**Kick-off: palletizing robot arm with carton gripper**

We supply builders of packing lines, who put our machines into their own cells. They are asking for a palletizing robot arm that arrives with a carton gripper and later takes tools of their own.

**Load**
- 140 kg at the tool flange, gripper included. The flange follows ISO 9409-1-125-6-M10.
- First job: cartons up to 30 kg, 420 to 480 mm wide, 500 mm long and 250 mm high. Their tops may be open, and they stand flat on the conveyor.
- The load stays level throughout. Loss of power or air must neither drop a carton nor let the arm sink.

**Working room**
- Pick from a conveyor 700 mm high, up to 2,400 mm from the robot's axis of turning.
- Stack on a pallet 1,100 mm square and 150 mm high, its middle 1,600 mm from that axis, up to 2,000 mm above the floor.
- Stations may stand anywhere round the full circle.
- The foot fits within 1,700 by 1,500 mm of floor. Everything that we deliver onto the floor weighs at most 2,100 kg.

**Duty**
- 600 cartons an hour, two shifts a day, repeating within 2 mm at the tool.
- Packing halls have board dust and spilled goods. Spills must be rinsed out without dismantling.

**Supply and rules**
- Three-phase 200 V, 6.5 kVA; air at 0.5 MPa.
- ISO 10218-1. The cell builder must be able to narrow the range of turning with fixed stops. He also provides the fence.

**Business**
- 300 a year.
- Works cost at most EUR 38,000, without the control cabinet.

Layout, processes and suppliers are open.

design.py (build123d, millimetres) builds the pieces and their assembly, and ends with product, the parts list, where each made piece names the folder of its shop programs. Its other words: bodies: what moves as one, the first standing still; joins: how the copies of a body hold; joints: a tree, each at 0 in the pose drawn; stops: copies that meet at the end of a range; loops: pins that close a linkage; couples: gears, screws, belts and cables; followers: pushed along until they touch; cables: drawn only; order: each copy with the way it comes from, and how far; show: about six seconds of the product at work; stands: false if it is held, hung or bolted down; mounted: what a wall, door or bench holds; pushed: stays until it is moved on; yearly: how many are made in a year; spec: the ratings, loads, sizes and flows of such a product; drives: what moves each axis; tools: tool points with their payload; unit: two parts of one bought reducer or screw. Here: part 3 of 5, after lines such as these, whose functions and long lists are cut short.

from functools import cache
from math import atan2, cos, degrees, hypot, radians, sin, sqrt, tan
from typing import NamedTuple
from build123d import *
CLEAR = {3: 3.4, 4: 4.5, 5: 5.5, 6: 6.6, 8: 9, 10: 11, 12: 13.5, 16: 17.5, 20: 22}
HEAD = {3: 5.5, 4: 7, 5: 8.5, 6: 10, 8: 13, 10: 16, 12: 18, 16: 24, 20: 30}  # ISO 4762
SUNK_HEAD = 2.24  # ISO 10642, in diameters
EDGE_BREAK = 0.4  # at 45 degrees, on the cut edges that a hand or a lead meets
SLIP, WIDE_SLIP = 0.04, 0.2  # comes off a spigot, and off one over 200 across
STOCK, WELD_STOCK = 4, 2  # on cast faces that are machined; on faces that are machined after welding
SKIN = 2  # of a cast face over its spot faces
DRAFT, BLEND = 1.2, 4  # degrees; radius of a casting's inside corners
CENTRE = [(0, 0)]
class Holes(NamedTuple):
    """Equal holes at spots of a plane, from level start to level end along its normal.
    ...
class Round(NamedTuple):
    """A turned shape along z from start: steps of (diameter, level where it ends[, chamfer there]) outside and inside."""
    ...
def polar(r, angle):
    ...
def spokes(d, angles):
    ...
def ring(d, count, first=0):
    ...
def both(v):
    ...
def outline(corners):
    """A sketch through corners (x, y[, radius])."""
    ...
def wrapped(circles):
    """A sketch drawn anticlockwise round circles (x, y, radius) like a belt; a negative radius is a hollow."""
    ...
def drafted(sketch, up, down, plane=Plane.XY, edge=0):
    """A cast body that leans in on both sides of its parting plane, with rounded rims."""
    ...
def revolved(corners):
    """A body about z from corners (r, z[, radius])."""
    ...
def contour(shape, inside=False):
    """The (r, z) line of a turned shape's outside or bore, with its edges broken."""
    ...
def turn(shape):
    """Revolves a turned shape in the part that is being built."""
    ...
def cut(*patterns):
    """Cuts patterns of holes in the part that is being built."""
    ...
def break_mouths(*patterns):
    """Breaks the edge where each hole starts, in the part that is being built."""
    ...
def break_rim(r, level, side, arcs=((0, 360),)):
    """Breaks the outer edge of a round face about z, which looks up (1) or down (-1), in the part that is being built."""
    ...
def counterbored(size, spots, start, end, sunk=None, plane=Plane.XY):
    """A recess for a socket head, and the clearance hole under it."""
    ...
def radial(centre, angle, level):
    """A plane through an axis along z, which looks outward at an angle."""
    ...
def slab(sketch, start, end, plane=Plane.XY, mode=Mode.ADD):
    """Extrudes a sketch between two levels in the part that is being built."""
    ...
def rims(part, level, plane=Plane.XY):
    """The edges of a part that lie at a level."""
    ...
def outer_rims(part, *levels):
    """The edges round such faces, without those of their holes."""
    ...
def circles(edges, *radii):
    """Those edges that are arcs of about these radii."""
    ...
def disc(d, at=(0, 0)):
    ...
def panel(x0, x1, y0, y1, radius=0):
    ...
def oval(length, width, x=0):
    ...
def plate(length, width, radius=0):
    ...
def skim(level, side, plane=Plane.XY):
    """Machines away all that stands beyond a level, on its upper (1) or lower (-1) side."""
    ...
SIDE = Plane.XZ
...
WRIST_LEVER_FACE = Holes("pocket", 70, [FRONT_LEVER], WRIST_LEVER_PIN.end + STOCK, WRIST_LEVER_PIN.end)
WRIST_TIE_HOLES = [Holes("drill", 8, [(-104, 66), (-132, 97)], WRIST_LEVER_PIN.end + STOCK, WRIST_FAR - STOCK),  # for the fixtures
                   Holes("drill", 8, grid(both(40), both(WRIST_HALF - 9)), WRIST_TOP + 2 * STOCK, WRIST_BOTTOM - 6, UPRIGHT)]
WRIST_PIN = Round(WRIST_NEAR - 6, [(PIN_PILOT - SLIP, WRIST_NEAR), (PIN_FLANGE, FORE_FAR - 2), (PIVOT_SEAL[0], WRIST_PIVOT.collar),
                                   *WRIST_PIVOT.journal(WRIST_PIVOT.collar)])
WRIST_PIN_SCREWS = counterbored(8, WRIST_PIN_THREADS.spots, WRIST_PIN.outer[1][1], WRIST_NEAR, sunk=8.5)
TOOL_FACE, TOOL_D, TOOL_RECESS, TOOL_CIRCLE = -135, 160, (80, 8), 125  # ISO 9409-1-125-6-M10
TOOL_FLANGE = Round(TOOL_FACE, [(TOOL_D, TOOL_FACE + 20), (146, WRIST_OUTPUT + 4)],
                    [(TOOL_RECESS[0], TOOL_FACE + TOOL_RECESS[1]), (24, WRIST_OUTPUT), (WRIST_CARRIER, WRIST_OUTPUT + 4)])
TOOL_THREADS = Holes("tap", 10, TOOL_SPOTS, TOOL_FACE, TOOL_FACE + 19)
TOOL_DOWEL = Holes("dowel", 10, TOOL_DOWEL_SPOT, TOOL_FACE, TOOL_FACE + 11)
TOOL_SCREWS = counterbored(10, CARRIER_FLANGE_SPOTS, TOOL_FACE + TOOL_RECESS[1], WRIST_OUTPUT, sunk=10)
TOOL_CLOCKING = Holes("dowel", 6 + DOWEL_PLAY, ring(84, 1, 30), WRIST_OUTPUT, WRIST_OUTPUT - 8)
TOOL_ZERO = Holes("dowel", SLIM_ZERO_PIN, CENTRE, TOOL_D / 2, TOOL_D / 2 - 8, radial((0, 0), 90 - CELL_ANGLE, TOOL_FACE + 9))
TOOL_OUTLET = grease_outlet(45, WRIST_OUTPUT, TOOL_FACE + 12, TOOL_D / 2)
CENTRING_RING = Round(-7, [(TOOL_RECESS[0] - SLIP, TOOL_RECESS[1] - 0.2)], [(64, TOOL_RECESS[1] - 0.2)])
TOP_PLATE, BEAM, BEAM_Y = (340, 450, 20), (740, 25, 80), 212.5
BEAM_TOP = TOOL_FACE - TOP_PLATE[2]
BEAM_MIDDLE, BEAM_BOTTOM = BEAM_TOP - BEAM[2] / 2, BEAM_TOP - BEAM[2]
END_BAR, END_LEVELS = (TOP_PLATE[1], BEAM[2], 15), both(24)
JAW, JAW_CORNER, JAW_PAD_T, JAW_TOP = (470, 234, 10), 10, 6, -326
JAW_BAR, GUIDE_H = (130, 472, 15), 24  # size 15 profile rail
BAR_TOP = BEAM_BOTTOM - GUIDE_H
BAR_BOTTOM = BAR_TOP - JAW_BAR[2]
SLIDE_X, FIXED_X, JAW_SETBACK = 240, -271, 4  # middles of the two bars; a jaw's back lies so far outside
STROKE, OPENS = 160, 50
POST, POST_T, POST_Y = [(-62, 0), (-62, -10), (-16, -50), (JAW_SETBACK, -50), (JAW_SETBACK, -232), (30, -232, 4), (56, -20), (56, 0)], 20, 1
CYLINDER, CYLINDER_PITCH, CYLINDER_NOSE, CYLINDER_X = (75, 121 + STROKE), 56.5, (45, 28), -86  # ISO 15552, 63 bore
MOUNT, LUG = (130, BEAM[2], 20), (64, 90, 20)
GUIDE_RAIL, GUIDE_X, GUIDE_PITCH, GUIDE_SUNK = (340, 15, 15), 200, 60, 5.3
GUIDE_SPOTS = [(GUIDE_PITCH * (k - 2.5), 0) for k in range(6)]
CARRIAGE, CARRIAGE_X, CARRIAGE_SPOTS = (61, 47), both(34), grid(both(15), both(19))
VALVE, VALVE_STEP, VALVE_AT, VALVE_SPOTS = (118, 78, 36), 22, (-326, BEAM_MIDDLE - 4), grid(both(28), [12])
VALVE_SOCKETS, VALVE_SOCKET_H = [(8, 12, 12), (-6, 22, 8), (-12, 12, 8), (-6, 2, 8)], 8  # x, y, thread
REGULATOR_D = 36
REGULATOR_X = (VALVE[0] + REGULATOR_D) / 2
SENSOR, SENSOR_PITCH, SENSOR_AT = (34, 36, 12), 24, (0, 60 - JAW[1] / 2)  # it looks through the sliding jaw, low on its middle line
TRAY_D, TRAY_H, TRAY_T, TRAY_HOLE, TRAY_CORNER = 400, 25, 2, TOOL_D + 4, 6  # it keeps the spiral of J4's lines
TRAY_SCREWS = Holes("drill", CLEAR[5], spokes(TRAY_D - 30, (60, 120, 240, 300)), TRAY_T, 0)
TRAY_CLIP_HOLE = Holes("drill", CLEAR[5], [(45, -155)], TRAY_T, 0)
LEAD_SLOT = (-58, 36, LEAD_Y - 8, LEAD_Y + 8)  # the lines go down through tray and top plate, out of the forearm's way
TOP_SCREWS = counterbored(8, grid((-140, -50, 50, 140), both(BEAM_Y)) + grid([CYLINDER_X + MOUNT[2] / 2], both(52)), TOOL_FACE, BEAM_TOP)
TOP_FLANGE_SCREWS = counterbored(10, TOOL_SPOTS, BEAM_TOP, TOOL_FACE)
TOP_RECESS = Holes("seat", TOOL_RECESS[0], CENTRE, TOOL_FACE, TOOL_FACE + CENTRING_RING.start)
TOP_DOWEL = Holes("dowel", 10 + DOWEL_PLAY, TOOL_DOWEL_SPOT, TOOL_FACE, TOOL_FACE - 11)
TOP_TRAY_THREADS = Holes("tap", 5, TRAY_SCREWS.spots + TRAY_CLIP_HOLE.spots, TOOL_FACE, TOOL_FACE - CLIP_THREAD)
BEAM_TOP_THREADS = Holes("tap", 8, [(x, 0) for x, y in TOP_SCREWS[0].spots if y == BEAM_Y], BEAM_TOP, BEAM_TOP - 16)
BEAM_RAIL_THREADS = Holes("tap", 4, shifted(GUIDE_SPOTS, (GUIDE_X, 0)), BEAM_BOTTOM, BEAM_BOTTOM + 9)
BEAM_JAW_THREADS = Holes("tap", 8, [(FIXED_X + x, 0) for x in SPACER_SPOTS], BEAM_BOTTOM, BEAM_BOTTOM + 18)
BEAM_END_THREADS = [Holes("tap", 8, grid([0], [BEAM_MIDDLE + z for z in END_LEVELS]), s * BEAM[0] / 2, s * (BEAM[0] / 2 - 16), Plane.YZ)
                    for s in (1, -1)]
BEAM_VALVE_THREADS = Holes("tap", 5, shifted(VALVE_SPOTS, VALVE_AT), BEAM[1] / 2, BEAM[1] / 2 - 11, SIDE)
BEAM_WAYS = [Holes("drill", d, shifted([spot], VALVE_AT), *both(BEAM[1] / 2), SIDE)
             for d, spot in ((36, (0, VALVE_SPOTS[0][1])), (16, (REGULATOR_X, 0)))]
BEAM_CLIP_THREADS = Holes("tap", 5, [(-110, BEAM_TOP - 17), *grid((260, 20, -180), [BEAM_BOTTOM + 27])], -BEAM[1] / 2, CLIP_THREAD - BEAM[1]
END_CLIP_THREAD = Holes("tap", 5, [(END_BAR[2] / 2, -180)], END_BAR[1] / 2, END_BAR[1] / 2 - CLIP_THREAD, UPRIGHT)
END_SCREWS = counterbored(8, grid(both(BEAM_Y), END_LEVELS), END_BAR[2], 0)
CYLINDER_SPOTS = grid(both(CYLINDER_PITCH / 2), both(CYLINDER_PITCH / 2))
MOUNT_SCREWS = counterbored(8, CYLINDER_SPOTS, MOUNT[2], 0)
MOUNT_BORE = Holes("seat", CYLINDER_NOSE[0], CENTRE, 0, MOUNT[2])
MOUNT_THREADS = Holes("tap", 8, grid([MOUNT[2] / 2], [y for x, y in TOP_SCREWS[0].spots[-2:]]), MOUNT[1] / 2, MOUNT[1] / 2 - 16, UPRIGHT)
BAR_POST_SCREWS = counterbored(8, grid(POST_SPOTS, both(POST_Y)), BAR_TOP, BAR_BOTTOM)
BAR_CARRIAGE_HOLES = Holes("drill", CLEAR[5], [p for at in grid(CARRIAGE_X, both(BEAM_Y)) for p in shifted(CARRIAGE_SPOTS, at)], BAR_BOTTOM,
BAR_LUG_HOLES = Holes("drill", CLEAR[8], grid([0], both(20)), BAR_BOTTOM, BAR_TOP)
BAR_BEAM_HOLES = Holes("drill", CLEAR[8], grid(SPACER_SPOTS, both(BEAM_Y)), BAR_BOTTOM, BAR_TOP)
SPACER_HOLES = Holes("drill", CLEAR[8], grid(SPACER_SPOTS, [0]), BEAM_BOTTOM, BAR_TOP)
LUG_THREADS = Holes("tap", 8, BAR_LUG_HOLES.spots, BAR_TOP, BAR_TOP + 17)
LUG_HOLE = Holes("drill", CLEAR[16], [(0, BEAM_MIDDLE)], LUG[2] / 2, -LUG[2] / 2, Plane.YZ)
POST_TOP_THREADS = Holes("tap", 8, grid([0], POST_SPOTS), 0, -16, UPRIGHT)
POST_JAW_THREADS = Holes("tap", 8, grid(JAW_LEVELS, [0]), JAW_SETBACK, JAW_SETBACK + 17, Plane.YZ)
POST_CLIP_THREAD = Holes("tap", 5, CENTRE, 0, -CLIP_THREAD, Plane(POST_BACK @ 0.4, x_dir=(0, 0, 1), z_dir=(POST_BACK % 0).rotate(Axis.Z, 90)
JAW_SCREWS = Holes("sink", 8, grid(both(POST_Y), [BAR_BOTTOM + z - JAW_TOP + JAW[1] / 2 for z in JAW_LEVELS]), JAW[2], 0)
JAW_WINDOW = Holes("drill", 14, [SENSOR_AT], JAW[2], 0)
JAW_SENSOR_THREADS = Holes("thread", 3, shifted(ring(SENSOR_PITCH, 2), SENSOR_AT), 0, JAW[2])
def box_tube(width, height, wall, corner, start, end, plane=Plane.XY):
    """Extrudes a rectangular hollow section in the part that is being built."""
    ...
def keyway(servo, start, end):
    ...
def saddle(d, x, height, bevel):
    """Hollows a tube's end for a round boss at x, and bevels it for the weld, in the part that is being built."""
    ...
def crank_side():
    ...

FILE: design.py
def crank_body():
    """A pocketed arm with two horns, a long boss for the pin, the buffer's pad beside it, and a spigot for the bearing in the lower arm."""
    level = OUTPUT_FACE - CRANK_PAD
    parting = Plane.XY.offset(level)
    with BuildPart() as part:
        add(drafted(crank_side(), 0, CRANK_T - CRANK_PAD, parting, edge=6))
        add(drafted(disc(2 * CRANK_END_R - 14, CRANK_PIN_AT[0]), CRANK_PAD + STOCK, CRANK_BOSS - CRANK_PAD + STOCK, parting))
        add(drafted(disc(CRANK_BEARING[0] + 14), 0, level - CRANK_SPIGOT[0] + STOCK, parting))
        add(drafted(disc(REDUCER_CARRIER + 10), CRANK_PAD + STOCK, 0, parting))
        fillet(circles(rims(part, level), CRANK_END_R - 7, REDUCER_CARRIER / 2 + 5) + circles(rims(part, OUTPUT_FACE - CRANK_T),
            CRANK_BEARING[0] / 2 + 7), BLEND)
        add(drafted(wrapped(CRANK_POCKET), CRANK_T - CRANK_PAD - CRANK_WEB, 0, Plane.XY.offset(OUTPUT_FACE - CRANK_T), edge=8), mode=Mode.SUBTRACT)
        pad = panel(0, LOOP_REACH[0] + (level - LOOP_LEVEL) * tan(radians(DRAFT)), *both(LOOP_PAD_WIDTH / 2), 6)
        with Locations(Pos(CRANK, 0) * Rot(0, 0, 90 + LOOP_STOPS[0])):
            add(drafted(pad, 0, CRANK_BOSS - CRANK_PAD + STOCK, parting))
    return part.part


def crank_room():
    with BuildPart() as part:
        slab(disc(CRANK_CORE), CRANK_SPIGOT[0] - STOCK, OUTPUT_FACE + STOCK)
        slab(disc(PIVOT_CORE, CRANK_PIN_AT[0]), CRANK_PIVOT.outer.start - STOCK, OUTPUT_FACE + STOCK)
    return part.part


def make_crank():
    with BuildPart() as part:
        add(crank_body())
        add(crank_room(), mode=Mode.SUBTRACT)
        skim(OUTPUT_FACE, 1)
        slab(disc(2 * CRANK_HUB_R), CRANK_SPIGOT[0] - STOCK, CRANK_SPIGOT[1], mode=Mode.SUBTRACT)
        turn(Round(CRANK_SPIGOT[0], [(CRANK_JOURNAL, CRANK_SPIGOT[1] + 2)]))
        slab(disc(CRANK_CORE), CRANK_SPIGOT[0], OUTPUT_FACE, mode=Mode.SUBTRACT)
        skim(CRANK_PIVOT.outer.start, -1)
        chamfer(outer_rims(part, CRANK_PIVOT.outer.start), EDGE_BREAK)
        cut(CRANK_PILOT, CRANK_THREADS, CRANK_DOWEL, *CRANK_PIVOT, *CRANK_GREASE, *CRANK_OUTLET, CRANK_BUFFER_THREAD, CRANK_ZERO, WEB_HOLES)
    return part.part


def pin_roots(pin):
    """The inside corners at both ends of a pin's collar: (r, level, fillet); a fillet is negative where its shoulder faces -z."""
    *_, flange, collar, journal, _, _ = pin.outer
    return [(collar[0] / 2, flange[1], PIN_ROOT), (journal[0] / 2, collar[1], PIN_ROOT)]


def round_roots(part, roots):
    for r, level, radius in roots:
        fillet(circles(rims(part, level), r), abs(radius))


def make_crank_pin():
    with BuildPart() as part:
        turn(CRANK_PIN)
        round_roots(part, pin_roots(CRANK_PIN))
        cut(CRANK_PIN_THREADS)
    return part.part


def make_pivot_cap():
    with BuildPart() as part:
        turn(PIVOT_CAP)
        cut(*CAP_SCREWS)
    return part.part


def push_tail_blank():
    with BuildPart() as part:
        slab(outline(PUSH_TAIL), PUSH_FAR, PUSH_NEAR)
    return part.part


def chamfer_cut():
    """What a chamfer mill takes whose point comes along the x axis and stops at the origin."""
    with BuildPart() as part:
        add(revolved([(0, 0), (10, 10), (0, 10)]))
        slab(outline([(0, 0), (10, 10), (-10, 10)]), 0, TONGUE[0], Plane.YZ)
    return part.part


def make_push_tail():
    end, (stop, beside, deep) = PUSH_SEAM + TONGUE[0], TONGUE_CUT
    with BuildPart() as part:
        add(push_tail_blank())
        chamfer(outer_rims(part, PUSH_FAR, PUSH_NEAR), EDGE_BREAK)
        for s, face in zip((-1, 1), TONGUE_FACES):
            step = [(PUSH_SEAM - 10, 10), (PUSH_SEAM, 0), (end, 0), (end, 10)]
            slab(outline([(x, face + s * z) for x, z in step[::s]]), *both(PUSH_TUBE[0]), SIDE, Mode.SUBTRACT)
            with Locations(*[Pos(stop, y) * at(face - s * deep, s < 0) for y in both(beside)]):
                add(chamfer_cut(), mode=Mode.SUBTRACT)
        cut(PIN_SEAT, *PIN_SCREWS, *WEIGHT_SCREWS, PUSH_DOWELS)
        break_mouths(PIN_SCREWS[0], WEIGHT_SCREWS[0])
    return part.part


def make_push_tube():
    with BuildPart() as part:
        box_tube(*PUSH_TUBE, PUSH_WALL, PUSH_CORNER, *PUSH_ENDS, Plane.YZ)
        saddle(EYE_D, LOWER_ARM, PUSH_TUBE[1], PUSH_BEVEL)
        cut(PUSH_VENT)
    return part.part


def make_push_eye():
    with BuildPart() as part:
        turn(PUSH_EYE)
    return part.part


def counterweight_blank():
    with BuildPart() as part:
        slab(outline(WEIGHT_SIDE), PUSH_FAR - WEIGHT_T, PUSH_FAR)
    return part.part


def make_counterweight():
    with BuildPart() as part:
        add(counterweight_blank())
        chamfer(outer_rims(part, PUSH_FAR - WEIGHT_T, PUSH_FAR), EDGE_BREAK)
        cut(WEIGHT_THREADS, WEIGHT_DOWELS)
    return part.part

# ================================================================ Forearm


def forearm_body():
    """A bent box beam that deepens toward the elbow and ends in a fork."""
    parting = Plane.XY.offset(PUSH_MIDDLE)
    with BuildPart() as part:
        add(drafted(wrapped(FORE_SIDE), FORE_WIDTH / 2 + SKIN, FORE_WIDTH / 2 + SKIN, parting, edge=6))
        add(drafted(disc(FORE_BOSS_D), 0, PUSH_MIDDLE - FORE_BOSS_FACE + STOCK - 30, parting.offset(-30)))
        fillet(part.edges(Select.NEW).sort_by(SortBy.LENGTH), FORE_BOSS_BLEND)
        add(drafted(disc(WRIST_BOSS_D, WRIST_AT[0]), WRIST_BOSS_FACE - PUSH_MIDDLE + STOCK - 30, 0, parting.offset(30)))
    return part.part


def forearm_room():
    """The core: the beam's hollow round the elbow's boss, the fork's gap, and the windows that carry it, each in its rim."""
    inner = [(x, y, r - FORE_WALL) for x, y, r in FORE_SIDE]
    half, boss_r = FORE_WIDTH / 2 + SKIN - FORE_WALL, FORE_BOSS_D / 2 + 2
    far, near = [[(boss_r, root), (boss_r + HAUNCH_RUN, PUSH_MIDDLE + wall, HAUNCH_BLEND), (FOREARM, PUSH_MIDDLE + wall)]
                 for root, wall in ((FORE_FAR - SKIN + HAUNCH_T, -half), (SHAFT_RECESS.end - HAUNCH_T, half))]
    with BuildPart() as part:
        add(revolved(far + near[::-1]), rotation=(0, 0, -90))
        slab(wrapped(inner), 0, 300, mode=Mode.INTERSECT)
        slab(panel(*FORE_HOLLOW, *both(200)), 0, 300, mode=Mode.INTERSECT)
        fillet(part.edges().filter_by(lambda e: ((e @ 0).Z < PUSH_MIDDLE) == ((e @ 1).Z < PUSH_MIDDLE)), BLEND)
        slab(outline(FORK_SIDE), PUSH_MIDDLE - FORK_GAP / 2, PUSH_MIDDLE + FORK_GAP / 2)
        for x in FORE_WINDOW_X:
            add(drafted(oval(*FORE_RIM, x), FORE_RIM_T, 0, Plane.XY.offset(FORE_FAR - SKIN), edge=BLEND), mode=Mode.SUBTRACT)
            fillet(rims(part, PUSH_MIDDLE - half).filter_by(lambda e: abs(e.center().X - x) < FORE_RIM[0] / 2 and e.length < FORE_RIM[0]), BLEND)
            slab(oval(*FORE_WINDOW, x), FORE_FAR - SKIN, PUSH_MIDDLE)
        slab(disc(SHAFT_SEAT.d - 2 * STOCK), FORE_BOSS_FACE - STOCK, FORE_NEAR + SKIN)
        slab(disc(FORK_BORE.d - 2 * STOCK, TAIL), FORE_FAR - SKIN, FORE_NEAR + SKIN)
        slab(disc(PIVOT_CORE, WRIST_AT[0]), FORE_FAR - SKIN, WRIST_BOSS_FACE + STOCK)
    return part.part


def make_forearm():
    with BuildPart() as part:
        add(forearm_body())
        add(forearm_room(), mode=Mode.SUBTRACT)
        skim(FORE_BOSS_FACE, -1)
        skim(WRIST_BOSS_FACE, 1)
        break_rim(outer_rims(part, FORE_BOSS_FACE)[0].radius, FORE_BOSS_FACE, -1)
        chamfer(outer_rims(part, WRIST_BOSS_FACE), EDGE_BREAK)
        cut(*NEAR_FACES, *FAR_FACES, *WRIST_PIVOT, *WRIST_PIVOT_GREASE, SHAFT_RECESS, SHAFT_SEAT, SHAFT_THREADS, FORK_BORE, FORK_THREADS, FORK_DOWEL,
            FORE_COVER_THREADS, FORE_TIE_HOLES)
        round_roots(part, [(SHAFT_RECESS.d / 2, SHAFT_RECESS.end, RECESS_ROOT)])
    return part.part


def make_forearm_cover():
    with BuildPart() as part:
        slab(oval(*FORE_COVER), 0, FORE_COVER_T)
        cut(Holes("drill", CLEAR[5], FORE_COVER_SPOTS, FORE_COVER_T, 0))
    return part.part


def make_fork_pin():
    with BuildPart() as part:
        turn(FORK_PIN)
        cut(FORK_PIN_SCREWS)
    return part.part


def make_fork_sleeve():
    with BuildPart() as part:
        turn(FORK_SLEEVE)
    return part.part


def make_fork_stop():
    with BuildPart() as part:
        slab(panel(LOOP_REACH[1] - FORK_STOP[0], LOOP_REACH[1], *both(FORK_STOP[1] / 2)), FORK_STOP_BORE.start, FORK_STOP_BORE.end)
        cut(FORK_STOP_BORE, FORK_STOP_THREAD, FORK_STOP_DOWEL)
    return part.part


# ================================================================ Levelling linkage


def bell_crank_body():
    parting, t = Plane.XY.offset(BELL_FACE + SKIN), LEVER_T + 2 * SKIN
    with BuildPart() as part:
        add(drafted(wrapped([(0, 0, BELL_HUB_R + 6), (*REAR_LEVER, LEVER_R), (*FRONT_LEVER, LEVER_R)]), 0, t, parting))
        add(drafted(outline(BELL_WINDOW), t, 0, parting.offset(-t)), mode=Mode.SUBTRACT)
        add(drafted(disc(2 * BELL_HUB_R), 0, SKIN + BELL_HUB + STOCK, parting))
        fillet(circles(rims(part, -t, parting), BELL_HUB_R), BLEND)
    return part.part


def make_bell_crank():
    with BuildPart() as part:
        add(bell_crank_body())
        skim(BELL_FACE - BELL_HUB, -1)
        break_rim(outer_rims(part, BELL_FACE - BELL_HUB)[0].radius, BELL_FACE - BELL_HUB, -1)
        chamfer(outer_rims(part, BELL_FACE + SKIN), EDGE_BREAK)
        cut(*BELL_PIN_FACES, *BELL_PIVOT, *BELL_GREASE, BELL_PINS, BELL_TIE_HOLES, BELL_CLIP_THREADS)
    return part.part


def rod_tube(length):
    with BuildPart() as part:
        slab(disc(ROD_D), ROD_FLAT + ROOT_GAP, length - ROD_FLAT - ROOT_GAP, Plane.YZ)
        slab(disc(ROD_D - 2 * ROD_WALL), 0, length, Plane.YZ, Mode.SUBTRACT)
        cut(ROD_VENT)
    return part.part


def make_rear_rod():
    return rod_tube(LOWER_ARM)


def make_front_rod():
    return rod_tube(FOREARM)


def make_rod_eye():
    spigot = revolved([(0, ROD_FLAT), (ROD_SPIGOT.outer[0][0] / 2, ROD_FLAT), *contour(ROD_SPIGOT)[2:], (0, ROD_SPIGOT.end)])
    with BuildPart() as part:
        turn(ROD_EYE)
        with BuildPart(mode=Mode.SUBTRACT):
            slab(plate(ROD_EYE_D, ROD_EYE_D), ROD_FLAT, ROD_EYE_D, Plane.YZ)
            add(Plane.YZ * spigot, mode=Mode.SUBTRACT)
    return part.part


def make_rod_pin():
    with BuildPart() as part:
        turn(ROD_PIN)
        for y in both(ROD_PIN_FLATS[0]):
            slab(Pos(0, y) * plate(2 * ROD_PIN_FLATS[0], ROD_PIN_FLATS[0]), ROD_PIN.end - ROD_PIN_FLATS[1], ROD_PIN.end, mode=Mode.SUBTRACT)
    return part.part


def make_rod_spacer():
    with BuildPart() as part:
        turn(ROD_SPACER)
    return part.part


# ================================================================ Wrist


def wrist_body():
    """A block round the reducer's seat, an ear on each side, and the lever for the front rod."""
    parting = Plane.XY.offset(WRIST_PARTING)
    near, far = WRIST_NEAR + STOCK - WRIST_PARTING, WRIST_PARTING - WRIST_FAR + STOCK
    with BuildPart() as part:
        add(drafted(panel(*both(WRIST_HALF + 2), WRIST_BOTTOM - 6, WRIST_TOP + STOCK + 3, 12), near, far, parting))
        add(drafted(disc(2 * WRIST_EAR_R + 6), near, far, parting))
        add(drafted(wrapped(WRIST_LEVER), far, far, parting))
    return part.part


def wrist_room():
    """Two cores: the grease chamber over the reducer, and the channel between the ears."""
    with BuildPart() as part:
        slab(plate(*WRIST_CHAMBER), WRIST_REDUCER_SEAT.end + 6, WRIST_SEAL_SEAT.end, UPRIGHT)
        fillet(part.edges().filter_by(UPRIGHT), BLEND)
        slab(disc(WRIST_SPIGOT[0] - 2 * STOCK), WRIST_BOTTOM - 10, WRIST_SEAL_SEAT.end, UPRIGHT)
        slab(plate(2 * (WRIST_CHANNEL - STOCK), 2 * (WRIST_EAR_R + 8)), WRIST_TOP + STOCK + 3, WRIST_EAR_R + 8, UPRIGHT)
    return part.part


def make_wrist_housing():
    with BuildPart() as part:
        add(wrist_body())
        add(wrist_room(), mode=Mode.SUBTRACT)
        skim(WRIST_NEAR, 1)
        skim(WRIST_FAR, -1)
        skim(WRIST_BOTTOM, -1, UPRIGHT)
        chamfer(outer_rims(part, WRIST_NEAR, WRIST_FAR), EDGE_BREAK)
        slab(plate(2 * WRIST_CHANNEL, 2 * WRIST_CHANNEL + 20, 10), WRIST_TOP, 120, UPRIGHT, Mode.SUBTRACT)
        cut(WRIST_MOTOR_PILOT, WRIST_SEAL_SEAT, WRIST_MOTOR_THREADS, WRIST_REDUCER_SEAT, WRIST_REDUCER_THREADS, WRIST_PIN_SEAT, WRIST_PIN_THREADS,
            WRIST_CAP_SEAT, WRIST_CAP_THREADS, WRIST_LEVER_FACE, WRIST_LEVER_PIN, *WRIST_GREASE, WRIST_CLIP_THREAD, WRIST_ZERO, *WRIST_TIE_HOLES)
    return part.part


def make_wrist_pin():
    with BuildPart() as part:
        turn(WRIST_PIN)
        round_roots(part, pin_roots(WRIST_PIN))
        cut(*WRIST_PIN_SCREWS)
    return part.part


def make_tool_flange():
    with BuildPart() as part:
        turn(TOOL_FLANGE)
        cut(TOOL_THREADS, TOOL_DOWEL, *TOOL_SCREWS, TOOL_CLOCKING, TOOL_ZERO, *TOOL_OUTLET)
    return part.part


def make_centring_ring():
    with BuildPart() as part:
        turn(CENTRING_RING)
    return part.part


# ================================================================ Gripper


def top_plate_blank():
    with BuildPart() as part:
        slab(plate(*TOP_PLATE[:2], 5) - panel(*LEAD_SLOT, 6), BEAM_TOP, TOOL_FACE)
    return part.part


def make_top_plate():
    with BuildPart() as part:
        add(top_plate_blank())
        chamfer(rims(part, BEAM_TOP) + rims(part, TOOL_FACE), EDGE_BREAK)
        cut(*TOP_SCREWS, *TOP_FLANGE_SCREWS, TOP_RECESS, TOP_DOWEL, TOP_TRAY_THREADS)
        break_mouths(TOP_SCREWS[0])
    return part.part


def make_cable_tray():
    hole, r = TRAY_HOLE / 2, TRAY_D / 2
    with BuildPart() as part:
        add(revolved([(hole, 0), (r, 0, TRAY_CORNER + TRAY_T), (r, TRAY_H), (r - TRAY_T, TRAY_H), (r - TRAY_T, TRAY_T, TRAY_CORNER), (hole, TRAY_T)]))
        slab(panel(*LEAD_SLOT, 6), 0, TRAY_T, mode=Mode.SUBTRACT)
        chamfer(rims(part, TRAY_H) + rims(part, TRAY_T) - outer_rims(part, TRAY_T), EDGE_BREAK)
        cut(TRAY_SCREWS, TRAY_CLIP_HOLE)
    return part.part


def make_side_beam():
    with BuildPart() as part:
        slab(plate(*BEAM[:2]), BEAM_BOTTOM, BEAM_TOP)
        cut(BEAM_TOP_THREADS, BEAM_RAIL_THREADS, BEAM_JAW_THREADS, *BEAM_END_THREADS, BEAM_VALVE_THREADS, *BEAM_WAYS, BEAM_CLIP_THREADS)
    return part.part


def make_end_bar():
    with BuildPart() as part:
        slab(plate(*END_BAR[:2]), 0, END_BAR[2])
        chamfer(outer_rims(part, 0, END_BAR[2]), EDGE_BREAK)
        cut(*END_SCREWS, END_CLIP_THREAD)
        break_mouths(END_SCREWS[0])
    return part.part


def make_cylinder_mount():
    with BuildPart() as part:
        slab(plate(*MOUNT[:2]), 0, MOUNT[2])
        cut(*MOUNT_SCREWS, MOUNT_BORE, MOUNT_THREADS)
    return part.part


def make_slide_bar():
    with BuildPart() as part:
        slab(plate(*JAW_BAR[:2]), BAR_BOTTOM, BAR_TOP)
        chamfer(outer_rims(part, BAR_BOTTOM, BAR_TOP), EDGE_BREAK)
        cut(*BAR_POST_SCREWS, BAR_CARRIAGE_HOLES, BAR_LUG_HOLES)
    return part.part


def make_fixed_bar():
    with BuildPart() as part:
        slab(plate(*JAW_BAR[:2]), BAR_BOTTOM, BAR_TOP)
        chamfer(outer_rims(part, BAR_BOTTOM, BAR_TOP), EDGE_BREAK)
        cut(*BAR_POST_SCREWS, BAR_BEAM_HOLES)
    return part.part


def make_jaw_spacer():
    with BuildPart() as part:
        slab(plate(JAW_BAR[0], BEAM[1]), BAR_TOP, BEAM_BOTTOM)
        cut(SPACER_HOLES)
    return part.part


def make_drive_lug():
    with BuildPart() as part:
        slab(plate(LUG[2], LUG[0]), BAR_TOP, BAR_TOP + LUG[1])
        cut(LUG_THREADS, LUG_HOLE)
    return part.part


def make_jaw_post():
    with BuildPart() as part:
        slab(outline(POST), *both(POST_T / 2))
        cut(POST_TOP_THREADS, POST_JAW_THREADS, POST_CLIP_THREAD)
    return part.part


def jaw_plate_blank():
    with BuildPart() as part:
        slab(plate(*JAW[:2], JAW_CORNER), 0, JAW[2])
        cut(JAW_WINDOW)
    return part.part


def make_jaw_plate():
    with BuildPart() as part:
        add(jaw_plate_blank())
        chamfer(outer_rims(part, 0, JAW[2]), EDGE_BREAK)
        cut(JAW_SCREWS, JAW_SENSOR_THREADS)
    return part.part


def make_jaw_pad():
    with BuildPart() as part:
        slab(plate(*JAW[:2], JAW_CORNER), 0, JAW_PAD_T)
        cut(JAW_WINDOW)
    return part.part


# ================================================================ Bought parts

ACROSS_FLATS = {12: 18, 16: 24, 20: 30}
WASHERS, WASHER_T = {16: (17, 30), 20: (21, 37)}, 3  # ISO 7089
SCREWS = {  # socket screws are of class 12.9, bolts of 8.8; all go in with medium threadlocker
    "Pad bolt": ("ISO4017", 16, 40), "Base screw": ("ISO4762", 20, 35), "Swivel case screw": ("ISO4762", 12, 55), "Tube screw": ("ISO4762", 6, 14),
    "Plate screw": ("ISO4762", 6, 16), "Socket screw": ("ISO4762", 4, 8), "Earth screw": ("ISO4762", 5, 6), "Board screw": ("ISO4762", 3, 6),
    "Battery screw": ("ISO4762", 4, 8), "Clip screw": ("ISO4762", 5, 12), "Tray screw": ("ISO7380", 5, 12),
    "Gear screw": ("ISO10642", 8, 35), "Turntable screw": ("ISO4762", 16, 80), "Motor screw": ("ISO4762", 12, 30),
    "Pinion screw": ("ISO4762", 10, 25),
    "Column bolt": ("ISO4017", 12, 35), "Ring screw": ("ISO4762", 10, 70), "Carrier screw": ("ISO4762", 16, 130), "Input screw": ("ISO4762", 10, 60),
    "Cable plate screw": ("ISO7380", 5, 10), "Anchor screw": ("ISO4762", 12, 40), "Retainer screw": ("ISO10642", 6, 16),
    "Shaft screw": ("ISO4762", 8, 30),
    "Cover screw": ("ISO10642", 8, 20), "Cap screw": ("ISO4762", 5, 16), "Crank pin screw": ("ISO4762", 10, 35), "Weight screw": ("ISO4762", 16, 50),
    "Fork pin screw": ("ISO10642", 8, 25), "Forearm cover screw": ("ISO7380", 5, 10), "Wrist pin screw": ("ISO4762", 8, 25),
    "Wrist case screw": ("ISO4762", 8, 30),
    "Wrist motor screw": ("ISO4762", 8, 25), "Wrist input screw": ("ISO4762", 6, 50), "Flange screw": ("ISO4762", 10, 25),
    "Tool screw": ("ISO4762", 10, 25),
    "Top screw": ("ISO4762", 8, 25), "End screw": ("ISO4762", 8, 20), "Cylinder screw": ("ISO4762", 8, 25), "Rail screw": ("ISO4762", 4, 16),
    "Carriage screw": ("ISO4762", 5, 25), "Lug screw": ("ISO4762", 8, 30), "Fixed bar screw": ("ISO4762", 8, 55), "Post screw": ("ISO4762", 8, 20),
    "Jaw screw": ("ISO10642", 8, 25), "Valve screw": ("ISO4762", 5, 45), "Sensor screw": ("ISO4762", 3, 20),
    "Toggle screw": ("ISO4017", 16, 25), "Hand hole screw": ("ISO7380", 6, 12), "Spacer screw": ("ISO4762", 5, 65),
    "Block screw": ("ISO4762", 6, 80),
}
DOWELS = {  # diameter, length, depth driven in
    "Base dowel": (16, 45, 20), "Column dowel": (12, 24, 12), "Anchor dowel": (8, 30, 11), "Weight dowel": (16, 40, 23),
    "Carrier dowel": (12, 28, 15), "Fork stop dowel": (8, 24, 11), "Flange dowel": (6, 16, 9), "Tool dowel": (10, 20, 10),
}


def hexagon(flats):
    with BuildSketch() as sketch:
        RegularPolygon(flats / 2, 6, major_radius=False)
    return sketch.sketch

@cache
def screw(name):
    standard, d, length = SCREWS[name]
    with BuildPart() as part:
        if standard == "ISO4017":
            slab(hexagon(ACROSS_FLATS[d]), 0, 0.625 * d)
            slab(disc(d), -length, 0)
        else:
            head = {"ISO4762": [(d / 2, 0), (HEAD[d] / 2, 0), (HEAD[d] / 2, 0.9 * d), (HEAD[d] / 2 - 0.1 * d, d)],
                    "ISO7380": [(d / 2, 0), (0.95 * d, 0), (0.9 * d, 0.2 * d), (0.4 * d, 0.55 * d)],
                    "ISO10642": [(d / 2, (1 - SUNK_HEAD) * d / 2), (SUNK_HEAD * d / 2, 0)]}[standard]
            top = head[-1][1]
            add(revolved([(0, -length), (d / 2 - 0.4, -length), (d / 2, 0.4 - length), *head, (0, top)]))
            slab(hexagon((0.8 if standard == "ISO4762" else 0.6) * d), top - 0.45 * d, top, mode=Mode.SUBTRACT)
    return part.part


@cache
def turned(start, *steps, bore=0, edge=0.3):
    """A plain round part: steps of (diameter, level where it ends)."""
    with BuildPart() as part:
        turn(Round(start, list(steps), [(bore, steps[-1][1])] * bool(bore), edge))
    return part.part


@cache
def hex_nut(d, height):
    with BuildPart() as part:
        slab(hexagon(ACROSS_FLATS[d]), 0, height)
        Hole(d / 2)
    return part.part


@cache
def nylon_nut(d, height, collar):
    with BuildPart() as part:
        slab(hexagon(ACROSS_FLATS[d]), 0, height)
        slab(disc(1.4 * d), height, height + collar)
        chamfer(rims(part, height + collar), 2)
        slab(disc(d), 0, height + collar, mode=Mode.SUBTRACT)
    return part.part


def washer(d):
    return turned(0, (WASHERS[d][1], WASHER_T), bore=WASHERS[d][0], edge=0)


@cache
def locknut(size):
    d, outside, height = size
    with BuildPart() as part:
        turn(Round(0, [(outside - 8, 2), (outside, height)], [(d, height)], 0.4))
        with PolarLocations(outside / 2, 4):
            Box(5, 6, 3 * height, mode=Mode.SUBTRACT)
    return part.part


@cache
def cone(size):
    """Inner ring and rollers of a tapered roller bearing; its back is at z = 0."""
    r, depth, t = size[0] / 2, (size[1] - size[0]) / 2, size[2]
    return revolved([(r, 0, 1), (r + 0.42 * depth, 0), (r + 0.42 * depth, 0.1 * t), (r + 0.81 * depth - 0.05, 0.1 * t),
                     (r + 0.49 * depth - 0.05, 0.9 * t), (r + 0.3 * depth, 0.9 * t), (r + 0.3 * depth, t), (r, t, 0.5)])


@cache
def cup(size):
    r, depth, t, front = size[0] / 2, (size[1] - size[0]) / 2, size[2], size[2] - size[3]
    return revolved([(r + (0.85 - 0.4 * front / t) * depth, front), (r + depth, front, 0.3), (r + depth, t, 1), (r + 0.45 * depth, t)])


def inner_ring(size):
    return turned(0, (size[0] + round(0.32 * (size[1] - size[0])), size[2]), bore=size[0])


def outer_ring(size):
    return turned(0, size[1:], bore=size[0] + round(0.32 * (size[1] - size[0])) + 0.2)


def ball_race(size, play=0):
    """The path of a bearing's balls, drawn as a ring."""
    return at(size[2] / 2) * Torus((size[0] + size[1]) / 4, (size[1] - size[0]) / 8 + play)


@cache
def lip_seal(size):
    r, outside, t = size[0] / 2, size[1] / 2, size[2]
    return revolved([(r + 1, 0), (outside, 0), (outside, t), (outside - 1.5, t), (outside - 1.5, 2), (r + 3, 2), (r + 3, t - 1), (r, t - 1),
                     (r, t - 3)])


@cache
def circlip(bore, groove, t):
    with BuildPart() as part:
        turn(Round(0, [(groove, t)], [(bore - 6, t)], 0))
        slab(panel(0, groove, *both(bore / 10)), 0, t, mode=Mode.SUBTRACT)
    return part.part


@cache
def o_ring(size):
    with BuildPart() as part:
        Torus(sum(size) / 2, size[1] / 2)
    return part.part


def in_groove(size):
    """Where an O-ring lies in a face groove that goes in along +z."""
    return Pos(0, 0, (SQUEEZED - 0.5) * size[1])


def face_groove(size, place):
    """Cuts that groove in the part that is being built."""
    bore, cord = size
    add(place * turned(0, (bore + 2 * cord + 1.4, SQUEEZED * cord), bore=bore - 1, edge=0), mode=Mode.SUBTRACT)


def at(z, flipped=False):
    return Pos(0, 0, z) * Rot(180 * flipped, 0, 0)


@cache
def buffer(size):
    return turned(-size.reach, (size.stud, 0), (size.d, size.height, round(size.d / 12)))


def grease_nipple():
    return turned(-7, (6, 0), (8, 4), (4.5, 7), (6.5, 12))


def grease_plug():
    with BuildPart() as part:
        turn(Round(-8, [(8, 0)], edge=0.5))
        slab(hexagon(4), -3, 0, mode=Mode.SUBTRACT)
    return part.part


DRAIN_ELBOW = (12, 20)  # its outlet: under the face, and from the stud


def drain_elbow():
    with BuildPart() as part:
        turn(Round(-8, [(10, 0), (14, DRAIN_ELBOW[0] + 7, 2)]))
        slab(disc(13, (0, DRAIN_ELBOW[0])), 0, DRAIN_ELBOW[1], Plane.YZ)
    return part.part


def drain_fitting():
    with BuildPart() as part:
        turn(Round(-36, [(8, -BASE_DRAIN.depth), (BASE_DRAIN.d, 0), (14, 16, 2)]))
        slab(hexagon(ACROSS_FLATS[12]), 0, 7)
    return part.part


def bundle_insert(seat):
    with BuildPart() as part:  # its holes are drawn as the lines widen them, and the slits that lead to them are left out
        turn(Round(-INSERT_T, [(seat + INSERT_SQUEEZE, 0)]))
        cut(*[Holes("drill", d, [(x, y)], 0, -INSERT_T) for x, y, d in BUNDLE_LINES])
    return part.part


@cache
def bundle_block():
    """One half of a guide or clamp, from the bundle's middle; the bundle runs along y."""
    length, width, height = BLOCK
    bore = Round(-width / 2, [(length, width / 2)], [(BLOCK_BORE, width / 2)], 3)
    with BuildPart() as part:
        slab(plate(length, width, 3), 0, height)
        add(SIDE * revolved([(0, bore.start), *contour(bore, True), (0, bore.end)]), mode=Mode.SUBTRACT)
        cut(Holes("drill", CLEAR[6], BLOCK_SPOTS, height, 0))
    return part.part


def block_cover():
    with BuildPart() as part:
        slab(plate(*BLOCK[:2], 3), 0, BLOCK_COVER_T)
        cut(Holes("drill", CLEAR[6], BLOCK_SPOTS, BLOCK_COVER_T, 0))
    return part.part


@cache
def eye_bolt():
    with BuildPart() as part:  # DIN 580 M16
        turn(Round(-27, [(16, 0), (35, 11, 3)]))
        with Locations(Pos(0, 0, 36) * Rot(90, 0, 0)):
            Torus(24.5, 7)
    return part.part


def floor_anchor():
    with BuildPart() as part:  # without its length in the concrete
        turn(Round(-FLOOR_PLATE[2], [(20, 0), (37, 3), (20, 26)]))
        slab(hexagon(ACROSS_FLATS[20]), 3, 21)
    return part.part


def socket_levels(servo):
    """(diameter, level, height over the axis) of a motor's power socket and of its encoder's."""
    return [(POWER_SHELL.d if servo is MAIN else WRIST_PLUG, 22 - servo.body, servo.flange / 2 + 16),
            (SIGNAL_PLUG, 17 - servo.length, servo.flange / 3 + 16)]


def rotor_d(servo):
    return round(0.56 * servo.flange)


@cache
def motor_case(servo):
    """Flange, frame, brake housing and encoder cap; the shaft points along +z."""
    half, cap = servo.flange / 2, round(servo.flange * 2 / 3)
    with BuildPart() as part:
        slab(plate(servo.flange, servo.flange), -servo.plate, 0)
        slab(disc(servo.corner), -servo.plate, 0, mode=Mode.INTERSECT)
        with BuildSketch() as frame:
            RegularPolygon(half - 0.5, 8, major_radius=False, rotation=22.5)
            fillet(frame.vertices(), 8)
        slab(frame.sketch, -servo.body, -servo.plate)
        turn(Round(-servo.length, [(cap, -servo.brake), (servo.flange - 18, -servo.body)], edge=5))
        turn(Round(0, [(servo.pilot - SLIP, PILOT_H)], edge=0.5))
        for d, level, height in socket_levels(servo):
            slab(disc(d, (level, 0)), 0, height, UPRIGHT)
            slab(panel(level - 0.65 * d, level + 0.65 * d, *both(0.65 * d)), 0, height - 12, UPRIGHT)
        for d, start, end in ((servo.flange - 14, 6 - servo.body, -servo.plate - 4), (servo.flange - 36, 4 - servo.brake, 2 - servo.body),
                              (cap - 16, 4 - servo.length, -servo.brake), (servo.collar + 0.1, -servo.brake, PILOT_H)):
            slab(disc(d), start, end, mode=Mode.SUBTRACT)
        cut(Holes("drill", CLEAR[servo.screw], ring(servo.circle, 4, 45), 0, -servo.plate))
    return part.part


def motor_stator(servo):
    return turned(10 - servo.body, (servo.flange - 14, -servo.plate - 8), bore=rotor_d(servo) + 1.5)


def motor_brake(servo):
    return turned(4 - servo.brake, (servo.flange - 36, -servo.body - 2), bore=servo.collar + 0.4)


def motor_encoder(servo):
    return turned(10 - servo.length, (round(servo.flange / 2.5), -servo.brake), bore=12.2)


def key_level(servo):
    return servo.reach - 4 - servo.key[2]


def end_thread(servo):
    return Holes("tap", servo.end_screw, CENTRE, servo.reach, servo.reach - 22)


@cache
def motor_rotor(servo):
    with BuildPart() as part:
        turn(Round(12 - servo.length,
                   [(12, 1 - servo.brake), (servo.collar, 14 - servo.body), (rotor_d(servo), -servo.plate - 12), (servo.collar, COLLAR_H),
                    (servo.shaft, servo.reach)], edge=0.5))
        add(key(servo), mode=Mode.SUBTRACT)
        cut(end_thread(servo))
    return part.part


@cache
def key(servo):
    width, height, length = servo.key
    top = servo.shaft / 2 + KEYWAY_RISE - 0.3
    with BuildPart() as part:
        with BuildSketch(Plane.YZ.offset(top - height)):
            with Locations((0, key_level(servo) + length / 2)):
                SlotOverall(length, width, rotation=90)
        extrude(amount=height)
    return part.part


@cache
def input_gear(servo, sleeve, length):
    """The reducer's input gear, bored for the motor's shaft; its teeth are not drawn."""
    with BuildPart() as part:
        turn(Round(COLLAR_H, [(sleeve, servo.reach + 8), (sleeve - 10, servo.reach + length)],
                   [(servo.shaft, servo.reach + 1), (CLEAR[servo.end_screw], servo.reach + length)], 0.5))
        keyway(servo, COLLAR_H, servo.reach)
    return part.part


INPUT_STEM, WRIST_INPUT_STEM = 42, 36
CARRIER_BACK = 28
SWIVEL_CARRIER_THREADS = Holes("tap", 16, CARRIER_SPOTS, 0, -28)
SWIVEL_INPUT_THREADS = Holes("tap", 8, GEAR_SPOTS, GEAR_Z, GEAR_Z - 13)
SWIVEL_TUBE_THREADS = Holes("tap", 6, TUBE_SCREWS.spots, SWIVEL_FOOT, SWIVEL_FOOT + 10)
SWIVEL_DRAIN = Holes("thread", 10, [polar(150, DRAIN_ANGLE)], SWIVEL_FOOT, SWIVEL_FOOT + 16)
SWIVEL_CASE_HOLES = Holes("drill", CLEAR[12], SWIVEL_SPOTS, SWIVEL_FLANGE[1] - CARRIER_H, -CARRIER_H)
CARRIER_HOLES = Holes("drill", CLEAR[16], OUTPUT_SPOTS, CARRIER_BACK, REDUCER_LENGTH)
CARRIER_DOWEL = Holes("dowel", 12, OUTPUT_DOWEL_SPOT, REDUCER_LENGTH, REDUCER_LENGTH - 16)
WRIST_CARRIER_DOWEL = Holes("dowel", 6, TOOL_CLOCKING.spots, WRIST_OUTPUT, WRIST_OUTPUT + 10)
WRIST_CASE_HOLES = Holes("drill", CLEAR[8], WRIST_SPOTS, WRIST_BOTTOM - WRIST_FLANGE[1], WRIST_BOTTOM)
WRIST_RING_LEVEL = WRIST_BOTTOM + 3.5  # of the O-ring round the spigot
WRIST_CARRIER_THREADS = Holes("tap", 10, CARRIER_FLANGE_SPOTS, WRIST_OUTPUT, WRIST_OUTPUT + 21)
SWIVEL_RACE, SHOULDER_RACE, WRIST_RACE = (330, 364, 22), (REDUCER_CARRIER, 222, 16), (WRIST_CARRIER, 118, 10)  # the reducers' main bearings
SWIVEL_RACE_LEVELS, SHOULDER_RACE_LEVELS, WRIST_RACE_LEVELS = (-102, -36), (32, 94), (-98, -60)


def race(size):
    return turned(0, size[1:], bore=size[0] + 0.1)


def race_bore(size, levels, end):
    """A case's bore: seats for the two main bearings, and the pin ring between them."""
    return [(size[1], levels[0] + size[2]), (size[0] + 4, levels[1]), (size[1], levels[1] + size[2]), (size[0] + 1, end)]


def swivel_reducer_case():
    with BuildPart() as part:
        turn(Round(SWIVEL_FOOT, [(SWIVEL_SPIGOT - WIDE_SLIP, -CARRIER_H), (SWIVEL_FLANGE[0], SWIVEL_CASE_HOLES.start), (SWIVEL_SPIGOT + 4, -9)],
                   [(TUBE_SEAL[0] + SLIP, SWIVEL_FOOT + 16), (SWIVEL_RACE[0] + 4, SWIVEL_RACE_LEVELS[0]),
                    *race_bore(SWIVEL_RACE, SWIVEL_RACE_LEVELS, -9)]))
        face_groove(TUBE_RING, at(SWIVEL_FOOT))
        cut(SWIVEL_CASE_HOLES, SWIVEL_TUBE_THREADS, SWIVEL_DRAIN)
    return part.part


def swivel_reducer_carrier():
    with BuildPart() as part:
        turn(Round(SWIVEL_FOOT + 19, [(SWIVEL_RACE[0], -8), (SWIVEL_CARRIER - WIDE_SLIP, 0)], [(122.2, 0)]))
        face_groove(SWIVEL_RING, at(0, True))
        cut(SWIVEL_CARRIER_THREADS)
    return part.part


def swivel_reducer_input():
    with BuildPart() as part:
        turn(Round(SWIVEL_FOOT + 19, [(122, GEAR_Z), (GEAR_PILOT - SLIP, GEAR_Z + 8)], [(TUBE_SEAL[0] + 4, GEAR_Z + 8)]))
        cut(SWIVEL_INPUT_THREADS)
    return part.part


def shoulder_reducer_case():
    end = REDUCER_LENGTH - 12
    with BuildPart() as part:
        turn(Round(0, [REDUCER_FLANGE, (REDUCER_SPIGOT - SLIP, end)],
                   [(MOTOR_PLATE_SPIGOT[0], SHOULDER_RACE_LEVELS[0]), *race_bore(SHOULDER_RACE, SHOULDER_RACE_LEVELS, end)]))
        face_groove(PLATE_RING, at(0))
        cut(Holes("drill", CLEAR[10], RING_SPOTS, 0, REDUCER_FLANGE[1]))
    return part.part


def carrier_ways(outlet, face, level, outside, d):
    """Spent grease is gathered from the gears' room and the pin ring, and led to the output face over the link's outlet."""
    return (Holes("drill", d - 1, CENTRE, outside / 2, 0, radial((0, 0), 180, level)),
            Holes("passage", d, outlet[2].spots, face, level + (d if level > face else -d) / 2))


def shoulder_reducer_carrier():
    end = REDUCER_LENGTH + OUTPUT_PILOT[1]
    with BuildPart() as part:
        turn(Round(CARRIER_BACK, [(REDUCER_CARRIER, REDUCER_LENGTH), (OUTPUT_PILOT[0] - SLIP, end)],
                   [(INPUT_SEAL[0] + 2, 42), (INPUT_SEAL[0] - 9, 92), (0, end)]))
        for size in CARRIER_RINGS:
            face_groove(size, at(REDUCER_LENGTH, True))
        cut(CARRIER_HOLES, CARRIER_DOWEL, *carrier_ways(HUB_OUTLET, REDUCER_LENGTH, SHOULDER_RACE_LEVELS[1] - 6, REDUCER_CARRIER, 8))
    return part.part


def wrist_reducer_case():
    top = WRIST_BOTTOM + WRIST_SPIGOT[1]
    with BuildPart() as part:
        turn(Round(WRIST_OUTPUT + 7, [(WRIST_SPIGOT[0] + 2, WRIST_CASE_HOLES.start), (WRIST_FLANGE[0], WRIST_BOTTOM), (WRIST_SPIGOT[0] - SLIP, top)],
                   [(WRIST_CARRIER + 1, WRIST_RACE_LEVELS[0]), *race_bore(WRIST_RACE, WRIST_RACE_LEVELS, top)], 0.5))
        add(turned(WRIST_RING_LEVEL - 1.35, (WRIST_FLANGE[0], WRIST_RING_LEVEL + 1.35), bore=WRIST_RING[0], edge=0), mode=Mode.SUBTRACT)
        cut(WRIST_CASE_HOLES)
    return part.part


def wrist_reducer_carrier():
    with BuildPart() as part:
        turn(Round(WRIST_OUTPUT, [(WRIST_CARRIER - SLIP, -48)], [(0, -78), (WRIST_SEAL[0] - 9, -48)], 0.5))
        face_groove(OUTLET_RING, Pos(*TOOL_OUTLET[2].points()[0]))
        cut(WRIST_CARRIER_THREADS, WRIST_CARRIER_DOWEL, *carrier_ways(TOOL_OUTLET, WRIST_OUTPUT, -75, WRIST_CARRIER, 5))
    return part.part


PLUG_NUT = 10  # how far a plug's coupling nut goes over its socket


@cache
def angle_plug(d):
    """A right-angle plug for a socket of that diameter; the cable leaves along +x."""
    with BuildPart() as part:
        turn(Round(-PLUG_NUT, [(1.25 * d, 0.2 * d), (d, 1.2 * d, 0.2 * d)], [(d, 0), (0, 1.2 * d)]))
        slab(disc(0.85 * d, (0, 0.7 * d)), 0, 1.2 * d, Plane.YZ)
    return part.part


def coded_plug(coding):
    with BuildPart() as part:
        add(angle_plug(POWER_SHELL.d))
        for pin in spokes(CODING_CIRCLE, (-PLUG_SLANT, coding - PLUG_SLANT)):
            slab(disc(3, pin), -6, 0)
    return part.part


def panel_socket(shell, coding=None):
    """With the gland on its back, which grips its cables."""
    with BuildPart() as part:
        turn(Round(GLAND_END, [(shell.d - 10, SOCKET_ENDS[0]), (shell.d, SOCKET_ENDS[1])]))
        slab(plate(shell.flange, shell.flange, 5), 0, SOCKET_FLANGE_T)
        cut(Holes("drill", CLEAR[4], shell.spots, SOCKET_FLANGE_T, 0))
        if coding:
            cut(Holes("pocket", CLEAR[3], spokes(CODING_CIRCLE, (0, coding)), SOCKET_ENDS[1], SOCKET_ENDS[1] - 7))
    return part.part


# The arm's harness can be changed alone: it plugs into a coupling in the column, and its leads part at a boot in the last tie
ARM_SOCKET = Round(-45, [(COUPLING - 12, -25), (COUPLING, 25), (POWER_SHELL.d, 40)])
ARM_PLUG = Round(ARM_SOCKET.end - PLUG_NUT, [(COUPLING + 6, 52), (COUPLING, 90, 5), (CONDUIT + 8, 105)], [(POWER_SHELL.d, ARM_SOCKET.end), (0, 105)])
CONDUIT_BOOT = Round(-20, [(CONDUIT, 20)])


def round_part(shape):
    with BuildPart() as part:
        turn(shape)
    return part.part


def air_bulkhead():
    with BuildPart() as part:
        turn(Round(-20, [(16, 22)], [(8, 22)], 0.5))
        slab(hexagon(ACROSS_FLATS[16]) - disc(8), 0, 7)
    return part.part


def earth_lug():
    with BuildPart() as part:
        slab(disc(10) + panel(-2.5, 2.5, 0, 18) - disc(5.3), 0, 1)
    return part.part


def board_standoff():
    with BuildPart() as part:
        slab(hexagon(5.5), 0, STANDOFF)
        slab(disc(3), -4, 0)
        slab(disc(3), STANDOFF - 7, STANDOFF, mode=Mode.SUBTRACT)
    return part.part


def battery_pack():
    with BuildPart() as part:
        slab(plate(*BATTERY[:2], 4), 0, BATTERY[2])
        slab(plate(BATTERY_PITCH + 12, 14, 3), 0, 2)
        cut(Holes("drill", CLEAR[4], BATTERY_THREADS.spots, 2, 0))
    return part.part


def grommet(bore):
    t = CABLE_PLATE[2]
    return turned(-t, (GROMMET_HOLE + 5, 0), (GROMMET_HOLE + 0.6, t), (GROMMET_HOLE + 5, t + 4), bore=bore)


def p_clip(lines):
    """Drawn tight round its lines, which run along y."""
    girth = lambda t: wrapped([(x, z, d / 2 + t) for x, z, d in lines]) if len(lines) > 1 else disc(lines[0][2] + 2 * t, lines[0][:2])
    with BuildPart() as part:
        slab(girth(CLIP_T - 0.2) + panel(-7, lines[0][0], 0, CLIP_T) - girth(0.01), *both(7.5), SIDE)
        cut(Holes("drill", CLEAR[5], CENTRE, CLIP_T, 0))
    return part.part


HARNESS_R, TIE = CONDUIT / 2, (1.2, 8)
HARNESS_OFFSET = ROD_D / 2 + HARNESS_R


def harness_tie():
    """Drawn tight round a rod along z and the harness that lies on its +x side."""
    band = lambda t: wrapped([(0, 0, ROD_D / 2 + t), (HARNESS_OFFSET, 0, HARNESS_R + t)])
    with BuildPart() as part:
        slab(band(TIE[0]) - band(0), *both(TIE[1] / 2))
    return part.part


def rail_section(play=0):
    half, height = GUIDE_RAIL[1] / 2 + play, GUIDE_RAIL[2] + play
    side = [(half, 0), (half, -7), (half - 1.5, -8.5), (half - 1.5, -10), (half, -11.5), (half, -height)]
    return outline(side + [(-y, z) for y, z in side[::-1]])


def guide_rail():
    with BuildPart() as part:
        slab(rail_section(), *both(GUIDE_RAIL[0] / 2), Plane.YZ)
        cut(*counterbored(4, GUIDE_SPOTS, -GUIDE_RAIL[2], 0, sunk=GUIDE_SUNK))
    return part.part


CARRIAGE_THREADS = Holes("thread", 5, CARRIAGE_SPOTS, -GUIDE_H, 11 - GUIDE_H)


def guide_carriage():
    with BuildPart() as part:
        slab(plate(CARRIAGE[0], 32), 1 - GUIDE_H, -4.3)
        slab(plate(40, CARRIAGE[1]), -GUIDE_H, CARRIAGE_THREADS.end)
        slab(rail_section(0.05), *both(CARRIAGE[0]), Plane.YZ, Mode.SUBTRACT)
        cut(CARRIAGE_THREADS)
    return part.part


CYLINDER_THREADS = Holes("tap", 8, CYLINDER_SPOTS, 0, -16)
CYLINDER_ROOM = (40 - CYLINDER[1], -40)
CYLINDER_PORTS = (20 - CYLINDER[1], -24)
SWITCH_LEVELS = (CYLINDER_ROOM[0] + 20, CYLINDER_ROOM[1] - 20)  # over the piston at both ends of its stroke
PISTON_BACK = CYLINDER_ROOM[0] + STROKE - OPENS
ROD_SHOULDER = SLIDE_X - LUG[2] / 2 - WASHER_T - CYLINDER_X


def cylinder_barrel():
    with BuildPart() as part:
        slab(plate(CYLINDER[0], CYLINDER[0], 8), -CYLINDER[1], 0)
        turn(Round(0, [(CYLINDER_NOSE[0] - SLIP, CYLINDER_NOSE[1])]))
        for level in CYLINDER_PORTS:
            slab(disc(16, (0, level)), -CYLINDER[0] / 2 - 18, -CYLINDER[0] / 2, Plane.YZ)
        slab(panel(-CYLINDER[0], 4 - CYLINDER[0] / 2, -3, 3), *CYLINDER_ROOM, mode=Mode.SUBTRACT)
        cut(Holes("drill", 63, CENTRE, *CYLINDER_ROOM), Holes("drill", 20.1, CENTRE, CYLINDER_ROOM[1], CYLINDER_NOSE[1]), CYLINDER_THREADS)
    return part.part


def cylinder_rod():
    return turned(PISTON_BACK, (62.9, CYLINDER_ROOM[1] - OPENS), (20, ROD_SHOULDER), (16, ROD_SHOULDER + 32))


def cylinder_switch():
    with BuildPart() as part:
        slab(panel(-CYLINDER[0] / 2 - 1, 4 - CYLINDER[0] / 2, -3, 3), *both(14))
    return part.part


def valve_block():
    length, height, t = VALVE
    with BuildPart() as part:
        slab(outline([(-length / 2, height / 2, 4), (-length / 2, -VALVE_STEP, 4), (10, -VALVE_STEP), (18, -height / 2, 4),
                      (length / 2, -height / 2, 4), (length / 2, height / 2, 4)]), 0, t)
        for x, y, d in VALVE_SOCKETS:
            slab(disc(d, (x, y)), -VALVE_SOCKET_H, 0)
        cut(Holes("drill", CLEAR[5], VALVE_SPOTS, t, 0))
    return part.part


def carton_sensor():
    with BuildPart() as part:
        slab(panel(*both(SENSOR[0] / 2), -10, SENSOR[1] - 10, 2), 0, SENSOR[2])
        cut(Holes("drill", CLEAR[3], ring(SENSOR_PITCH, 2), SENSOR[2], 0), Holes("pocket", JAW_WINDOW.d - 3, CENTRE, 0, 0.5))
    return part.part


# ================================================================ Where things stand


def link(pivot, angle):
    """The frame of a link that turns about a pivot (x, z) of the arm's plane."""
    return SIDE.location * Pos(*pivot) * Rot(0, 0, angle)


SHOULDER = Vector(SHOULDER_X, SHOULDER_Z)
ELBOW = SHOULDER + Vector(polar(LOWER_ARM, LOWER_ANGLE))
WRIST = ELBOW - Vector(polar(FOREARM, FORE_ANGLE))
CRANK_END = SHOULDER + Vector(polar(CRANK, FORE_ANGLE + TAIL_BEND))

PEDESTAL = Rot(0, 0, CELL_ANGLE)
TABLE_TOP = PEDESTAL * at(TABLE_Z - TABLE[2])
BASE = at(TABLE_Z) * Rot(0, 0, BASE_ANGLE)
PORT = BASE * SIDE.location * Pos(0, PORT_Z, PORT_FACE + GASKET_FITTED)
TOGGLE_PIVOT = BASE * TOGGLE_PLANE.location
TOGGLE = TOGGLE_PIVOT * Rot(0, 0, TOGGLE_TILT)
HAND_HOLE_FRAME = TABLE_TOP * Pos(*HAND_HOLE.spots[0])
BATTERY_FRAME = BASE * BATTERY_SEAT.location
SWIVEL = at(CARRIER_Z)
SWIVEL_CASE = SWIVEL * Rot(0, 0, BASE_ANGLE)
DRAIN = SWIVEL_CASE * Pos(*SWIVEL_DRAIN.spots[0]) * Rot(0, 0, DRAIN_ANGLE) * at(SWIVEL_FOOT, True)
DOG_BUFFERS = [SWIVEL * DOG_THREAD.plane.location * Pos(*DOG_BUFFER_AT) * at(z, z < 0) for z in both(DOG_HALF)]
COLUMN = at(SHOULDER_Z)
ANCHOR = COLUMN * Pos(ANCHOR_X, ANCHOR_FACE, TOP_Z)
LOWER = link(SHOULDER, LOWER_ANGLE)
LOWER_END = link(ELBOW, LOWER_ANGLE)
CRANK_FRAME = link(SHOULDER, FORE_ANGLE + TAIL_BEND)
PUSH = link(CRANK_END, LOWER_ANGLE)
PUSH_END = PUSH * Pos(LOWER_ARM, 0, PUSH_MIDDLE)
FORE = link(ELBOW, FORE_ANGLE)
FORK = FORE * Pos(*TAIL) * Rot(0, 0, FORK_STOP_ANGLE)
BELL = link(ELBOW, 0)
REAR_ROD = link(SHOULDER + Vector(REAR_LEVER), LOWER_ANGLE) * at(REAR_ROD_Z)
FRONT_ROD = link(ELBOW + Vector(FRONT_LEVER), FORE_ANGLE + 180) * at(FRONT_ROD_Z)
WRIST_FRAME = link(WRIST, 0)
WRIST_AXIS = Pos(WRIST.X, 0, WRIST.Y)
HAND = WRIST_AXIS * Rot(0, 0, CELL_ANGLE)
JAW_FRAMES = [HAND * Pos(SLIDE_X, 0), HAND * Pos(FIXED_X, 0) * Rot(0, 0, 180)]
JAW_FACES = [frame * Plane((JAW_SETBACK, 0, JAW_TOP - JAW[1] / 2), x_dir=(0, -1, 0), z_dir=(-1, 0, 0)).location for frame in JAW_FRAMES]
POSTS = [frame * Pos(0, y, BAR_BOTTOM) * SIDE.location for frame in JAW_FRAMES for y in both(POST_Y)]

BEAMS = [HAND * Pos(0, y) for y in both(BEAM_Y)]
END_BARS = [HAND * Rot(0, 0, a) * Pos(BEAM[0] / 2, 0, BEAM_MIDDLE) * Plane.YZ.location for a in (0, 180)]
CYLINDER_FRAME = HAND * Pos(CYLINDER_X, 0, BEAM_MIDDLE) * Plane.YZ.location
VALVE_FRAME = BEAMS[0] * SIDE.location * Pos(*VALVE_AT, BEAM[1] / 2)
REGULATOR = VALVE_FRAME * Pos(REGULATOR_X, 0, REGULATOR_D / 2) * Rot(-90, 0, 0)
SENSOR_FRAME = JAW_FACES[0] * Pos(*SENSOR_AT) * Rot(0, 180, 0)
TRAY = HAND * at(TOOL_FACE)

# Drives, in the order J2 (far side), J3 (near side), with J1 before them in MOTORS only; z points from the motor to the output.
DRIVES = [link(SHOULDER, 180) * at(-REDUCER_FACE), link(SHOULDER, 0) * at(REDUCER_FACE, True)]
CARRIERS = [LOWER * at(-REDUCER_FACE), CRANK_FRAME * at(REDUCER_FACE, True)]
MOTORS = [SWIVEL * Pos(*PINION_AT) * at(DISH_FLOOR, True), *[drive * at(-MOTOR_PLATE_T) for drive in DRIVES]]
WRIST_MOTOR = WRIST_AXIS * Rot(0, 0, -90) * at(WRIST_TOP, True)
